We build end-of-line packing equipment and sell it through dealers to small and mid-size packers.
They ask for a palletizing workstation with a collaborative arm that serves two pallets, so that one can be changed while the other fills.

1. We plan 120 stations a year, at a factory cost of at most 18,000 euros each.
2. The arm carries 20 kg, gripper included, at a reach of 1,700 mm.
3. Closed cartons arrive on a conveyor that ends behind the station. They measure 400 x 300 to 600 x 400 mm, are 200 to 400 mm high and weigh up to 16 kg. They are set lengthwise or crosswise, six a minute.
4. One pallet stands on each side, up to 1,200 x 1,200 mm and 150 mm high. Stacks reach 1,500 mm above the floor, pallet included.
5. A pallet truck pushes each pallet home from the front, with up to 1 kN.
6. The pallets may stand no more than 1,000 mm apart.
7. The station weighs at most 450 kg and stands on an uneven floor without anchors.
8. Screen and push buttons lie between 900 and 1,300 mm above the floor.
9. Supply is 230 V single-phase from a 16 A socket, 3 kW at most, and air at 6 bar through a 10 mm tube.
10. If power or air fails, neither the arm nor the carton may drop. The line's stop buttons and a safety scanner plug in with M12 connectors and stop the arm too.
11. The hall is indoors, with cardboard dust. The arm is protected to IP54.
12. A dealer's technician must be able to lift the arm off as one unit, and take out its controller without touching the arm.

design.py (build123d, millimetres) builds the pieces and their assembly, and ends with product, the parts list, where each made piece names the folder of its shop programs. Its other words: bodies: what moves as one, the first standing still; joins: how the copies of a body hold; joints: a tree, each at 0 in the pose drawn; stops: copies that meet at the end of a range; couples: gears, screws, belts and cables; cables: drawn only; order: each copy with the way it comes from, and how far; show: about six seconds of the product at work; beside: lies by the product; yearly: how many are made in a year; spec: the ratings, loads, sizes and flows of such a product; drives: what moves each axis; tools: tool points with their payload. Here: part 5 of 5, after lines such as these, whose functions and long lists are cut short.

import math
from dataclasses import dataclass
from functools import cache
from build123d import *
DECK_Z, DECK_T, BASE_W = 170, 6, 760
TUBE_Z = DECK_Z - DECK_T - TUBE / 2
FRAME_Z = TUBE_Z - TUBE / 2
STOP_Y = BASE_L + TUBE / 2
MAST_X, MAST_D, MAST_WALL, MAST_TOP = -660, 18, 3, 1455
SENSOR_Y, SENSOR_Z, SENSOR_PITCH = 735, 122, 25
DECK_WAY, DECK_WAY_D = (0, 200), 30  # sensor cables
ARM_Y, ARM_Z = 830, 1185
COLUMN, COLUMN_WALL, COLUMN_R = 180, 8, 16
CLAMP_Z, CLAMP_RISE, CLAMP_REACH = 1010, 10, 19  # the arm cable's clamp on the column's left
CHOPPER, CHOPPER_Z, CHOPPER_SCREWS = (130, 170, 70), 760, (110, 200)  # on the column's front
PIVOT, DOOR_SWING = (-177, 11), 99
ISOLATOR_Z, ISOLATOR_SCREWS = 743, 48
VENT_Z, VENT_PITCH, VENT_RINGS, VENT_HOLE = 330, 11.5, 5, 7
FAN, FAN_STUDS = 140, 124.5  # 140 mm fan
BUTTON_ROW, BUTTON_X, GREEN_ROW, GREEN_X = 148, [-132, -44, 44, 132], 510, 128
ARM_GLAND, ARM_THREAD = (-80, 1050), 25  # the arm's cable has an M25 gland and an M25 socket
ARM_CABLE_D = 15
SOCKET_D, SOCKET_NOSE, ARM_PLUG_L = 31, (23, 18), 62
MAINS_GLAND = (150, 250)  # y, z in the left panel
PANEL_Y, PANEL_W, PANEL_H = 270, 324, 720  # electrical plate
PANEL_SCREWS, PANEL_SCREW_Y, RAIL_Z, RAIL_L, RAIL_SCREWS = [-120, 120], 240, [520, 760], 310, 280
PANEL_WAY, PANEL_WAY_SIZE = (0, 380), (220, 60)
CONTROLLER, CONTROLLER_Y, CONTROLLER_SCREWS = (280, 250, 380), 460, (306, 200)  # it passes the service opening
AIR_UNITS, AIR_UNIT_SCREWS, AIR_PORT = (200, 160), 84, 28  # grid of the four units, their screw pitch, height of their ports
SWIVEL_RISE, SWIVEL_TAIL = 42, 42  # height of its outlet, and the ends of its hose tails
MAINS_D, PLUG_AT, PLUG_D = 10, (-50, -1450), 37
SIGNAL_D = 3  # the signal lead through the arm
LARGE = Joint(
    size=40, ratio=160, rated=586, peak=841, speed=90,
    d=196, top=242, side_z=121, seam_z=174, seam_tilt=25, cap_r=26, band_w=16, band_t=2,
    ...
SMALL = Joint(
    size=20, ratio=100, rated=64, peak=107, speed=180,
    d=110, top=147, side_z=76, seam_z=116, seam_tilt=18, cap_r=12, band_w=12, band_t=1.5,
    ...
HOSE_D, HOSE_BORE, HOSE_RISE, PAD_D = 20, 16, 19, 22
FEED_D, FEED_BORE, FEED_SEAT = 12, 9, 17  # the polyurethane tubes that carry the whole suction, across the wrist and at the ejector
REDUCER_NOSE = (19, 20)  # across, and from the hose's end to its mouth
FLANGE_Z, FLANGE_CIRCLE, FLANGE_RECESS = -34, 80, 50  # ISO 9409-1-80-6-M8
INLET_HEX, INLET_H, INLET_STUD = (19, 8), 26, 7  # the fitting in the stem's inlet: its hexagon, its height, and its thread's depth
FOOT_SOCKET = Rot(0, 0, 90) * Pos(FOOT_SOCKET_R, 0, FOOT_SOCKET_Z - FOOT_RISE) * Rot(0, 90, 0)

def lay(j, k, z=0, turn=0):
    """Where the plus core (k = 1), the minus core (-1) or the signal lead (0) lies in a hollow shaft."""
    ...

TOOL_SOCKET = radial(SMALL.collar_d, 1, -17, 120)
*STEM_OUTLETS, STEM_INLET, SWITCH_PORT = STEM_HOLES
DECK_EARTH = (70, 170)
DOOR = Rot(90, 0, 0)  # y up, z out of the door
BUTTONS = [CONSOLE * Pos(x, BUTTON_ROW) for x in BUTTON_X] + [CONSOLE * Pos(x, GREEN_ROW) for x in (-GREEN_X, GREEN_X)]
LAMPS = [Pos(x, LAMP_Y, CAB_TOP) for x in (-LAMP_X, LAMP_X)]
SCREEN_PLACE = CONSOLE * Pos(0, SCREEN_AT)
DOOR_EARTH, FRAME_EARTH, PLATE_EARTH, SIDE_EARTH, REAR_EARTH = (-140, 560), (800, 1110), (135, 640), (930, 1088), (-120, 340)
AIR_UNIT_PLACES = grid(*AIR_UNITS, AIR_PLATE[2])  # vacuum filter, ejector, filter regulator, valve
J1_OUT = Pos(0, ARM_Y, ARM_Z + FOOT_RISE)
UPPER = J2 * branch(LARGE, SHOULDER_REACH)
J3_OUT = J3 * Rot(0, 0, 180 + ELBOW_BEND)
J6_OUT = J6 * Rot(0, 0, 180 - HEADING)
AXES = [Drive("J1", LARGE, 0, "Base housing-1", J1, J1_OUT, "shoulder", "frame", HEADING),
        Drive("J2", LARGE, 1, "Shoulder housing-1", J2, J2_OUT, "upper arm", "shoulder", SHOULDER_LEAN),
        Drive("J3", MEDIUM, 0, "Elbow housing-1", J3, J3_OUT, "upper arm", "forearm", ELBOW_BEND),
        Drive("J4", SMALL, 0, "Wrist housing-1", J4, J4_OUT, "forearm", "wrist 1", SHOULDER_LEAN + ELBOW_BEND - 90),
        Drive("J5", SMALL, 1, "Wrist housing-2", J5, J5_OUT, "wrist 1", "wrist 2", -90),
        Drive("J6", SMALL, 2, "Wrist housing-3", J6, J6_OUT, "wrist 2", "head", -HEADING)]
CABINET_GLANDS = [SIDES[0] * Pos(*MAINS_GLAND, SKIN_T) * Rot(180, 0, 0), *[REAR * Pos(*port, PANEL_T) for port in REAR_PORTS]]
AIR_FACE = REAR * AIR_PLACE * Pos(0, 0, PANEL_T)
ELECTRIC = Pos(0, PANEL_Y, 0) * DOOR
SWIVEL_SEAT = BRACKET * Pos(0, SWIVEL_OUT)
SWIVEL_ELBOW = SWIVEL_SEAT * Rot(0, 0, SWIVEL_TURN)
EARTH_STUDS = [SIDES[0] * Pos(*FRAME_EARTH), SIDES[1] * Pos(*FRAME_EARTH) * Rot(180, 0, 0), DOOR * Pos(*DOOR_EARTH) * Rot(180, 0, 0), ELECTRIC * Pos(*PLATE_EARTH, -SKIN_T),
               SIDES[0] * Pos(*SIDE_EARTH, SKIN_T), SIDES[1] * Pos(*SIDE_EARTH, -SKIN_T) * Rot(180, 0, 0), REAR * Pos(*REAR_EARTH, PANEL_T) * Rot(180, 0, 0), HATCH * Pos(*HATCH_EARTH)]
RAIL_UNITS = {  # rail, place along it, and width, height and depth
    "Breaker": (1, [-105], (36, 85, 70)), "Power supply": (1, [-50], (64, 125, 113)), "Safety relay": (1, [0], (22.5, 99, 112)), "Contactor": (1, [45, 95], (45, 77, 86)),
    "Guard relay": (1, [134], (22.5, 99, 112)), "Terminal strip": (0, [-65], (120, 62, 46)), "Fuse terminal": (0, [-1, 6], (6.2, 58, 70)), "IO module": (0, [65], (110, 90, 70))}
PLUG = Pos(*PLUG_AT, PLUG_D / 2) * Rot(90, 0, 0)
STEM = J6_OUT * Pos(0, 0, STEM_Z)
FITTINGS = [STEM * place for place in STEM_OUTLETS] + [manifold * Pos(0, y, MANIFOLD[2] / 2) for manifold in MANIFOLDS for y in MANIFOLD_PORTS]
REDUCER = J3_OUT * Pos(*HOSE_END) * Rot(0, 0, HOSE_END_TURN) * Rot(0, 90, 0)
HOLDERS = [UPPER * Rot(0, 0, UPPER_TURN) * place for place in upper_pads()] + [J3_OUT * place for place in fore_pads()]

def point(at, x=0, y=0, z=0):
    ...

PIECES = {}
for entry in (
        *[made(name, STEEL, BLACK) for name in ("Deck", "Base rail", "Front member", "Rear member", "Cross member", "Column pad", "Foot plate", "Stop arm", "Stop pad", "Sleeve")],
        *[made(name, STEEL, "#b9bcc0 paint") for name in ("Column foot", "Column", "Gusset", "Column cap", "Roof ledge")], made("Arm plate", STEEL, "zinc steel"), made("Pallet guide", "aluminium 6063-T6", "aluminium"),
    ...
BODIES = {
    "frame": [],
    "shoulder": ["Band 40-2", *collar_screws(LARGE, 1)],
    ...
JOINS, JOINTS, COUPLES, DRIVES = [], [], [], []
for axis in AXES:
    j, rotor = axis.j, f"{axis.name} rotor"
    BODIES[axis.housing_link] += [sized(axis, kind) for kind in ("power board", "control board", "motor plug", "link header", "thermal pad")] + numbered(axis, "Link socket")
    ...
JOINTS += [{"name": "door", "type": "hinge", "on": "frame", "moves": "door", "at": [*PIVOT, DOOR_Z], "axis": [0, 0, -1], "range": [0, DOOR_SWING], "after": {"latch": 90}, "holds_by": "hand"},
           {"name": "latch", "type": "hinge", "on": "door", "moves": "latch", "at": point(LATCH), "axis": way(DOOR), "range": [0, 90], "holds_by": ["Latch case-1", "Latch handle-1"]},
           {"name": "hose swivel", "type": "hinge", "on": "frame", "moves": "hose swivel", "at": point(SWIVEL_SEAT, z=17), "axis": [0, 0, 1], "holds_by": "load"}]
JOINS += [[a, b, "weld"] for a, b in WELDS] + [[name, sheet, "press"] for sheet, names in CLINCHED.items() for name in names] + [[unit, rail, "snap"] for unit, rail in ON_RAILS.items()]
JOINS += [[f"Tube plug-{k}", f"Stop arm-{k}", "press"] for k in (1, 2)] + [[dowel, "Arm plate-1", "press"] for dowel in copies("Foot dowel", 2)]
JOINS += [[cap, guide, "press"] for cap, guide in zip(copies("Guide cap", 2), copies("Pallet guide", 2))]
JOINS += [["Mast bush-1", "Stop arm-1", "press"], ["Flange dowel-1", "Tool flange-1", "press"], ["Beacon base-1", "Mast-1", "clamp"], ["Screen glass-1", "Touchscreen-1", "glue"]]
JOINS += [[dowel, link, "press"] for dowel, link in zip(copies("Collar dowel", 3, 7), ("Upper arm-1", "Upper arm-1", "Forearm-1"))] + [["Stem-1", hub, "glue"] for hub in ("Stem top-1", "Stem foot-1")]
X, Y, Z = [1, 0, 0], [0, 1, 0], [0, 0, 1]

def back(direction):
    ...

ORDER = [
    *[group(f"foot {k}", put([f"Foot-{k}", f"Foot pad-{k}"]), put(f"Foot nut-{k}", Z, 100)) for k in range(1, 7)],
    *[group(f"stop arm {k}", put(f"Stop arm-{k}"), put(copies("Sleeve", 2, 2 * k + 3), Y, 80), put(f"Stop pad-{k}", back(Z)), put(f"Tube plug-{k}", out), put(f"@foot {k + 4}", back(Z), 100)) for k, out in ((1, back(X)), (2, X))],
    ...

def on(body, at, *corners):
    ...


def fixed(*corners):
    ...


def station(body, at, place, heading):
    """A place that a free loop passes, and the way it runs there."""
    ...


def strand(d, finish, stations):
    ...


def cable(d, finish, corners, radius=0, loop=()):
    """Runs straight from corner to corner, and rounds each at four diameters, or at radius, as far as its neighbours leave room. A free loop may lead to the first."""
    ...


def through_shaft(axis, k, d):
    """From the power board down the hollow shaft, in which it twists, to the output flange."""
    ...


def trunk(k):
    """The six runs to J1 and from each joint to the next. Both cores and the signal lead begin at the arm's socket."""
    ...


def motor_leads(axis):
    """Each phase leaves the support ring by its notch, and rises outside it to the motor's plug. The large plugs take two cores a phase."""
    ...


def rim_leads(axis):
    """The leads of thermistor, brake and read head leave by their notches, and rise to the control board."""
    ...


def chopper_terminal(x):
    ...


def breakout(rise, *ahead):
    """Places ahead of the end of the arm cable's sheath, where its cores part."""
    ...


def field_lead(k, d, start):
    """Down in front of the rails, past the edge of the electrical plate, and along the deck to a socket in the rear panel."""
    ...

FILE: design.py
def to_controller(x):
    """Through the slot in the electrical plate, up behind it, and over to a plug on top of the controller."""
    return fixed((x, PANEL_Y + 34, WAY_Z), (x, PANEL_Y + 34, LID_Z + 60), (x, FACE_Y + 40, LID_Z + 60), (x, FACE_Y + 40, LID_Z))


def terminal(name, side, along, k=0, out=45):
    """A terminal on top (side 1) or under (side -1) a device on the rails, and the wire's first corner."""
    rail, places, (_, height, depth) = RAIL_UNITS[name]
    return on("frame", ELECTRIC, *[(places[k] + along, RAIL_Z[rail] + side * (height / 2 + rise), depth / 2 - 6) for rise in (0, out)])


def io_lead(d, along, *corners):
    """From the top of the I/O module forward into the loom in front of the rails."""
    start = terminal("IO module", 1, along)
    return cable(d, GREY, start + fixed((start[1][1].X, LOOM_Y, start[1][1].Z)) + [corner for part in corners for corner in part])


def behind(place, depth=48, out=30):
    return on("frame", place, (0, 0, -depth - out), (0, 0, -depth))


def air_port(unit, x, y, out=45):
    """A port in the side of an air unit, and the tube's first corner."""
    return on("frame", AIR_FACE * AIR_UNIT_PLACES[unit], (x, y, AIR_PORT), (x + math.copysign(out, x), y, AIR_PORT))


def held(k, body):
    return on(body, HOLDERS[k], (-35, 0, HOSE_RISE), (35, 0, HOSE_RISE))


def stud(k, body="frame", down=-1):
    """The wire at an earth nut, and its first corner. Its ring lug, between nut and washer, isn't drawn"""
    return on(body, EARTH_STUDS[k], *[(0, down * reach, 6) for reach in (4, 34)])


SHEATH, GREY, EARTH, AIR, TUBING, PLUS, BUS = "black rubber", "grey plastic", "#8fb52c plastic", "#2a7fd0 plastic", "white plastic", "red plastic", "#6a3fa0 plastic"
LOOM_Y, WAY_Z, FACE_Y, LID_Z = 115, PANEL_WAY[1], CONTROLLER_Y - CONTROLLER[1] / 2, DECK_Z + CONTROLLER[2]
BREAKOUT = (-COLUMN / 2 - CLAMP_RISE, ARM_Y - 40, CLAMP_Z)
MINUS_PLUG, ZERO_TERMINAL = (103, FACE_Y + 200), 42  # the 48 V minus on top of the controller, and the 0 V along the terminal strip
ZERO_X = RAIL_UNITS["Terminal strip"][1][0] + ZERO_TERMINAL
HOSE_LOOP = [*[station("hose swivel", SWIVEL_ELBOW, *course) for course in (((SWIVEL_TAIL, 0, SWIVEL_RISE), X), ((320, -70, -120), X), ((430, -70, -20), Z))],
             station("upper arm", UPPER, (-90, 80, 5), (1, -1, 2.2))]

# Supply rails
#   230 V 16 A: plug, terminal strip, isolator, C16 breaker, and from there the controller and the 24 V supply; earth to deck, plate, both side frames, door, hatch and all three panels
#   48 V 63 A: the controller's fused supply, both contactors in series, the brake chopper, the arm's cable and plug, and on to J1, J2 and J3 in two silicone cores of 10 mm2;
#     from a 20 A fuse on J3's board on to J4, J5 and J6 in 2.5 mm2. Each bridge has a fuse of its own (40 A, in the wrists 15 A) and a 54 V suppressor.
#     The controller limits the arm to 2.5 kW, which keeps the station under 3 kW at the socket; the chopper stays on the arm's side of the contactors, and takes what the motors give back
#   24 V 5 A, buffered: rail supply, to both safety relays, I/O module, fan, the field sockets (1 A in all), and the joints' control boards; the touchscreen has its 24 V from the controller.
#     Two fuse terminals of 1.25 A stand beside the strip: one feeds the arm's 24 V core and the relays' delayed contacts, with stop lines and contactor coils; the other feeds the field sockets.
#     One lead of 2.5 mm2 joins the strip's 0 V to the controller's 48 V minus
#   24 V 1 A in each joint, for its brake alone (J1 and J2 0.75 A, J3 0.63 A, J4 to J6 0.3 A): a current-limited converter behind the bridge's fuse, the link header, the control board's switch, the brake's lead
# One cable with one keyed plug joins the arm to the cabinet: 2 x 10 mm2, earth and five signal cores. With plug and hose off, the arm is lifted away as a unit
# The signal lead runs from the terminal strip through that cable to every power board: 24 V, stop lines A and B, and the CAN pair, which comes from the controller by the I/O module.
#   Its cores of 0.14 mm2 carry no brake current: 0.4 A on the 24 V, and 30 mA on each stop line. Its return is the minus core and the lead to the strip's 0 V. J6's free socket gives 24 V and one input to the tool socket and the vacuum switch.
#   The CAN pair has 120 ohm at each end, to ISO 11898-2: in the controller, and on J6's control board, whose jumper is soldered shut
# In each joint three half bridges, with a two-way shunt each, drive the motor (rated and peak: J1 and J2 25 and 36 A, J3 16 and 26 A in 2 x 2.5 mm2 a phase; J4 to J6 6 and 10 A in 1 mm2);
#   the control board reads both encoders and the thermistors of winding and bridge, and switches the brake
# Emergency stop, category 1: the safety relay tells the controller at once, which ramps the arm down; after 1 s it drops both contactors and both stop lines.
#   Either stop line then shuts off the gate drivers, and the brakes, whose converters run only on line B and the 48 V together, close, whatever the firmware does. The white button resets the relay
# Stop socket: both channels of the line's stop buttons lie in series with the console's, and a dry contact tells the line; where there are none, the bridging plug closes them
# Guard socket: 24 V, the two OSSD outputs of a scanner or light curtain, its warning field, and two pairs that choose the left or right pallet's field.
#   The guard relay's delayed contacts lie in series with the safety relay's, so it stops the arm in the same way; the arm doesn't run without a guard
# Conveyor socket: 24 V, two carton sensors, and the conveyor's run signal
# Nothing feeds a stop line past the two relays, so a brake can open only while its motor can carry the load
# Freeing a person: after a reset, the arm is guided by hand at 0.25 m/s while the grey button is held, and the motors bear its weight. Without power it is slung, and its collar screws are undone
# I/O module: four push buttons, two pallet sensors, two carton sensors, the warning field and the air's pressure switch in; two pallet lamps, the beacon, the valve's two coils, the conveyor and the field pairs out
# Air at 6 bar: dump valve and filter regulator, valve, ejector; vacuum: ejector, filter, 16 mm hose, 12 x 9 tube, stem, four 8 x 6 tubes, manifolds, cups. Suction is normally open, so a carton stays held when the power goes;
#   when the air fails, the non-return valve holds the vacuum while the arm sets the carton down
# In each hollow shaft the cores twist between two rubber grips, with no sheath and with the 5 mm of slack that a whole turn takes. Their lugs and the small plugs aren't drawn
# A fixed hose joins the vacuum filter to the rotary elbow, which follows the shoulder. From there a free loop of 1.2 m lets J1 run from -80 to 180 degrees, over both pallets
# The hose is tied fast in the first holder and slides in the others, where its loop at the elbow gives what the wrist draws
# The joints' whole range is that of the bare arm; the tube's service loop of 0.5 m to the stem lets the head turn from -135 to 90 degrees, so a carton is set lengthwise or crosswise at any bearing
CABLES = [
    # arm
    *trunk(1), *trunk(-1), *trunk(0), *[lead for axis in AXES for lead in motor_leads(axis) + rim_leads(axis)],
    cable(SIGNAL_D, GREY, through_shaft(AXES[5], 0, SIGNAL_D) + on("head", J6_OUT, lay(SMALL, 0, TOOL_SOCKET[0].position.Z)) + on("head", J6_OUT * TOOL_SOCKET[0], (0, 0, -6)), 3.1 * SIGNAL_D),
    cable(4, SHEATH, on("head", J6_OUT * TOOL_SOCKET[0], (0, 0, 12), (0, 0, 32)) + on("head", STEM * SWITCH_PORT, (0, 0, 66), (0, 0, 36))),
    cable(ARM_CABLE_D, SHEATH, on("frame", J1_OUT * FOOT_SOCKET, (0, 0, ARM_PLUG_L), (0, 0, ARM_PLUG_L + 50)) + fixed((48, 1150, 1214), (-55, 1180, 1248), (*ARM_GLAND, 1235), (*ARM_GLAND, CLAMP_Z))
          + breakout(0, -140, 0), 400),
    *[cable(LARGE.trunk_d, finish, breakout(3 * k, 0, BREAKOUT[1] - ARM_Y + (COLUMN + CHOPPER[2]) / 2) + chopper_terminal(15 * k)[::-1]) for k, finish in ((-1, PLUS), (1, SHEATH))],
    cable(7, GREY, breakout(0, 0, 15) + fixed((-140, 700, 940), (-135, 660, 770), (-77, 560, 720), (-77, 316, 720), (-77, 316, WAY_Z)) + terminal("Terminal strip", -1, -12, out=109)[::-1]),
    # mains cord
    cable(MAINS_D, SHEATH, on("frame", PLUG, (0, 0, 0), (0, 0, -70))
          + fixed(*[(x, y, MAINS_D / 2) for x, y in ((-136, -1116), (-156, -850), (-150, -650), (-125, -440), (-200, -240), (-262, -85))], (-278, -30, 182), (-296, 70, 178), (-310, *MAINS_GLAND), (-112, *MAINS_GLAND))
          + terminal("Terminal strip", -1, -47, out=110)[::-1], 400),
    # what goes to the door hangs in a loop at its hinge
    cable(8, GREY, terminal("Terminal strip", 1, -52) + fixed((-117, 170, 596), (-175, 90, 520)) + on("door", DOOR, (-160, 680, -45), (-12, 680, -45), (-12, ISOLATOR_Z - 18, -45))),
    cable(8, GREY, on("door", DOOR, (-12, ISOLATOR_Z + 18, -45), (-12, 860, -45), (-160, 860, -45)) + fixed((-190, 85, 730), (-150, 170, 848)) + terminal("Breaker", 1, 0)[::-1]),
    cable(4, EARTH, terminal("Terminal strip", -1, -56, out=30) + fixed((-150, 150, 459), (-160, 50, 400)) + stud(2, "door", 1)[::-1]),
    cable(4, GREY, terminal("Terminal strip", -1, 35) + fixed((-130, LOOM_Y, 430), (-175, 60, 260)) + on("door", DOOR, (-150, VENT_Z, -20), (-FAN / 2, VENT_Z, -20))),
    # 230 V behind the breaker, and earth
    cable(7, GREY, terminal("Breaker", -1, 0) + terminal("Terminal strip", 1, -38)[::-1]),
    cable(8, GREY, terminal("Terminal strip", -1, -25, out=109) + to_controller(-90)),
    cable(6, GREY, terminal("Terminal strip", 1, -10) + terminal("Power supply", -1, -10)[::-1]),
    cable(4, EARTH, terminal("Terminal strip", 1, 20) + stud(3)[::-1]),
    cable(4, EARTH, terminal("Terminal strip", -1, 20) + fixed((-45, 170, 260), (0, DECK_EARTH[1], DECK_Z + 2), (DECK_EARTH[0] - 5, DECK_EARTH[1], DECK_Z + 2))),
    cable(4, EARTH, terminal("Terminal strip", -1, 10, out=113) + fixed((-55, 312, 376), (-55, 326, 410), (196, 326, 410), (196, 326, 890), (196, 1060, 890), (120, 1110, 880)) + stud(6, down=1)[::-1]),
    *[cable(4, EARTH, on("frame", EARTH_STUDS[k], (4, 0, 6), (40, 0, 8)) + on("frame", EARTH_STUDS[k + 4], (-40, 0, 6), (-4, 0, 6))) for k in range(2)],
    *[cable(4, EARTH, terminal("Terminal strip", -1, along, out=125) + fixed((along - 65, 320, 364), (side * 205, 320, 364), (side * 205, 320, 900), (side * 205, FRAME_EARTH[0], 1020)) + stud(k, down=side)[::-1])
      for k, side, along in ((0, -1, -35), (1, 1, 0))],
    cable(4, EARTH, stud(7, down=1) + fixed((-190, 600, 700), (-215, 720, 1080)) + on("frame", EARTH_STUDS[0], (-40, 0, 8), (-4, 0, 6))),
    # 48 V, 24 V and the stop circuit
    cable(LARGE.trunk_d, PLUS, fixed((103, FACE_Y + 40, LID_Z), (103, FACE_Y + 40, 925)) + terminal("Contactor", 1, 8, 1, 126)[::-1]),
    cable(LARGE.trunk_d, PLUS, terminal("Contactor", -1, 0, 1, 30) + terminal("Contactor", -1, 0, 0, 30)[::-1]),
    cable(LARGE.trunk_d, PLUS, terminal("Contactor", 1, 8, 0, 126) + fixed((53, 520, 925)) + chopper_terminal(-45)[::-1]),
    cable(LARGE.trunk_d, SHEATH, fixed((*MINUS_PLUG, LID_Z), (*MINUS_PLUG, 925)) + chopper_terminal(45)[::-1]),
    cable(4, SHEATH, terminal("Terminal strip", -1, ZERO_TERMINAL, out=109) + to_controller(ZERO_X)[:2] + fixed((*MINUS_PLUG, LID_Z + 2))),
    *[cable(2, PLUS, terminal("Terminal strip", side, 58 - 3 * k, out=16 + 8 * k) + terminal("Fuse terminal", side, 0, k, 18 + 8 * k)[::-1]) for k in range(2) for side in (1, -1)],
    cable(3, GREY, terminal("Safety relay", 1, -10, out=100) + fixed((-10, FACE_Y + 40, 910), (-10, FACE_Y + 40, LID_Z))),
    cable(4, GREY, terminal("Safety relay", -1, -7, out=60) + terminal("Terminal strip", 1, 44, out=55)[::-1]),
    *[cable(3, GREY, terminal("Safety relay", 1, 8 - 6 * k, out=20 + 12 * k) + terminal("Contactor", 1, -12, k, 31 + 12 * k)[::-1]) for k in range(2)],
    cable(5, GREY, terminal("Power supply", -1, 10) + terminal("Terminal strip", 1, 35, out=70)[::-1]),
    cable(4, GREY, terminal("Terminal strip", 1, 52, out=70) + terminal("Safety relay", -1, 0)[::-1]),
    cable(4, GREY, terminal("Terminal strip", -1, 50) + terminal("IO module", -1, -45, out=31)[::-1]),
    cable(5, GREY, terminal("Safety relay", 1, -6) + behind(BUTTONS[0])),
    cable(4, GREY, terminal("Safety relay", -1, 7, out=25) + fixed((7, LOOM_Y, 685), (10, LOOM_Y, 880)) + behind(BUTTONS[2])),
    cable(5, BUS, terminal("IO module", -1, -25, out=95) + to_controller(40)),

    cable(7, GREY, fixed((-40, FACE_Y + 60, LID_Z), (-40, FACE_Y + 60, 900)) + behind(SCREEN_PLACE, 45, 50)),
    # guard relay, and the sockets for conveyor, line stop and guard
    cable(5, GREY, terminal("Guard relay", -1, -7, out=32) + terminal("Safety relay", -1, 10, out=16)[::-1]),
    cable(3, GREY, terminal("Guard relay", 1, -7, out=100) + fixed((80, FACE_Y + 40, 910), (80, FACE_Y + 40, LID_Z))),
    field_lead(0, 5, terminal("IO module", -1, 48)), field_lead(1, 6, terminal("Safety relay", -1, 4, out=80)), field_lead(2, 6, terminal("Guard relay", -1, 6, out=60)),
    # buttons, lamps, sensors and valve
    io_lead(4, -45, fixed((20, LOOM_Y, 880)), behind(BUTTONS[1])),
    io_lead(4, 35, fixed((BUTTON_X[3] - 20, LOOM_Y, 880)), behind(BUTTONS[3])),
    *[io_lead(4, 8 * k - 10, fixed((55 + 8 * k, LOOM_Y, 920), (place.position.X, 400, 980)), behind(place)) for k, place in enumerate(BUTTONS[4:] + LAMPS)],
    *[cable(4, GREY, terminal("IO module", -1, 10 * k - 5) + fixed((side * 6, DECK_WAY[1], 300), (side * 6, DECK_WAY[1], FRAME_Z - 15), (side * 300, SENSOR_Y - 90, FRAME_Z - 15), (side * 388, SENSOR_Y - 90, FRAME_Z - 15),
                                                                   (side * 388, SENSOR_Y - 55, SENSOR_Z), (side * 388, SENSOR_Y - 19, SENSOR_Z))) for k, side in enumerate((-1, 1))],
    cable(6, GREY, terminal("IO module", -1, 25, out=105) + fixed((90, 326, 370), (195, 326, 370), (205, 1080, 350)) + on("frame", CABINET_GLANDS[1], (0, 0, -70), (0, 0, 66))
          + on("frame", AIR_FACE * AIR_UNIT_PLACES[3], (0, -60, 60), (0, -14, 60))),
    cable(6, GREY, terminal("IO module", -1, 16, out=95) + fixed((81, 316, 380), (185, 316, 380), (190, 1040, 370)) + on("frame", CABINET_GLANDS[3], (0, 0, -110), (0, 0, 90))
          + on("frame", AIR_FACE * AIR_UNIT_PLACES[2], (0, 0, 84), (0, 0, 2 * AIR_PORT - 10))),
    cable(6, SHEATH, terminal("IO module", -1, 35, out=85) + fixed((100, 324, 390), (215, 324, 390), (210, 1060, 310), (0, 1060, 310)) + on("frame", CABINET_GLANDS[2], (0, 0, 70))
          + fixed((0, 1240, DECK_Z + 4), (-90, 1400, DECK_Z + 4), (-90, STOP_Y, DECK_Z + 4), (-90, STOP_Y, TUBE_Z - 17), (MAST_X, STOP_Y, TUBE_Z - 17), (MAST_X, STOP_Y, MAST_TOP))),
    # compressed air and vacuum
    cable(8, AIR, air_port(2, -28, 0) + air_port(3, -17, -26, 56)[::-1]),
    *[cable(8, AIR, air_port(3, -17, y)[:1] + air_port(1, 35, y)[:1]) for y in (12, -8)],
    cable(FEED_D, TUBING, air_port(1, -35, 0, 40) + air_port(0, -30, 0, 45)[::-1]),
    cable(HOSE_D, SHEATH, air_port(0, 30, 0, 70) + fixed((0, 1320, 520), (-40, 1320, 760)) + on("frame", SWIVEL_SEAT, (0, 0, -200), (0, 0, -SWIVEL_TAIL)), 400),
    cable(HOSE_D, SHEATH, held(0, "upper arm")
          + on("upper arm", UPPER, (-50, 96, 210), (-50, 94, 340)) + held(1, "upper arm") + on("upper arm", UPPER, (-125, 108, 630), (-110, 128, 770)) + on("forearm", J3_OUT, (85, -120, 45), (108, -62, 15))
          + on("forearm", HOLDERS[2], (-100, 0, HOSE_RISE), (60, 0, HOSE_RISE)) + on("forearm", J3_OUT, (350, 82, -60), (480, 77, -60)) + held(3, "forearm") + on("forearm", REDUCER, (0, 0, -66), (0, 0, 0)), 400, HOSE_LOOP),
    strand(FEED_D, TUBING, [*[station("forearm", REDUCER, (0, 0, REDUCER_NOSE[1] - depth), Z) for depth in (FEED_SEAT, 0)], station("wrist 2", STEM, (10, -270, 70), (3, 2, -3)),
                            *[station("head", STEM * STEM_INLET, (0, 0, INLET_H - depth), back(Z)) for depth in (0, FEED_SEAT)]]),
    *[cable(8, TUBING, on("head", FITTINGS[k], (0, 0, 14), (0, 0, 45)) + on("head", FITTINGS[k + 4], (0, 0, 46), (0, 0, 14)), 400) for k in range(4)]]


def pose(seconds, j1, j2, j3, j6, j5=0):
    return {"move": {"J1": j1, "J2": j2, "J3": j3, "J4": j2 + j3, "J5": j5, "J6": j6, "hose swivel": round(0.7 * j1)}, "seconds": seconds}


product = {
    "name": "Cobot palletizing workstation",
    "yearly": 120,
    "pieces": PIECES,
    "bodies": BODIES,
    "joins": JOINS,
    "joints": JOINTS,
    "couples": COUPLES,
    "drives": DRIVES,
    "stops": [{"joint": "door", "at": 0, "between": ["Door-1", "Keeper-1"]}, {"joint": "door", "at": DOOR_SWING, "between": ["Door-1", "Left frame-1"]}],
    "tools": [{"on": "Tool flange-1", "at": point(J6_OUT, z=FLANGE_Z), "payload_kg": 16}],  # 20 kg with the head, which is drawn
    "cables": CABLES,
    "beside": ["Mains plug-1"],
    "order": ORDER,
    "show": [pose(0.7, -35, 15, -20, 35), pose(0.6, -35, 42, -10, 35), pose(0.6, -35, 15, -20, 35), pose(1.4, 45, 18, -18, -45), pose(0.4, 45, 27, -14, -45), pose(1, 45, 0, -60, -45),
             pose(1.7, 142, 0, -60, -52), pose(1, 142, 40, -8, -52), pose(0.8, 142, 0, -28, -52), pose(1.6, 55, 0, -28, 45, 25), pose(1, 0, 0, 0, 0)],
    "spec": {"grams": 400000, "volts": 230, "watts": 3000},
}
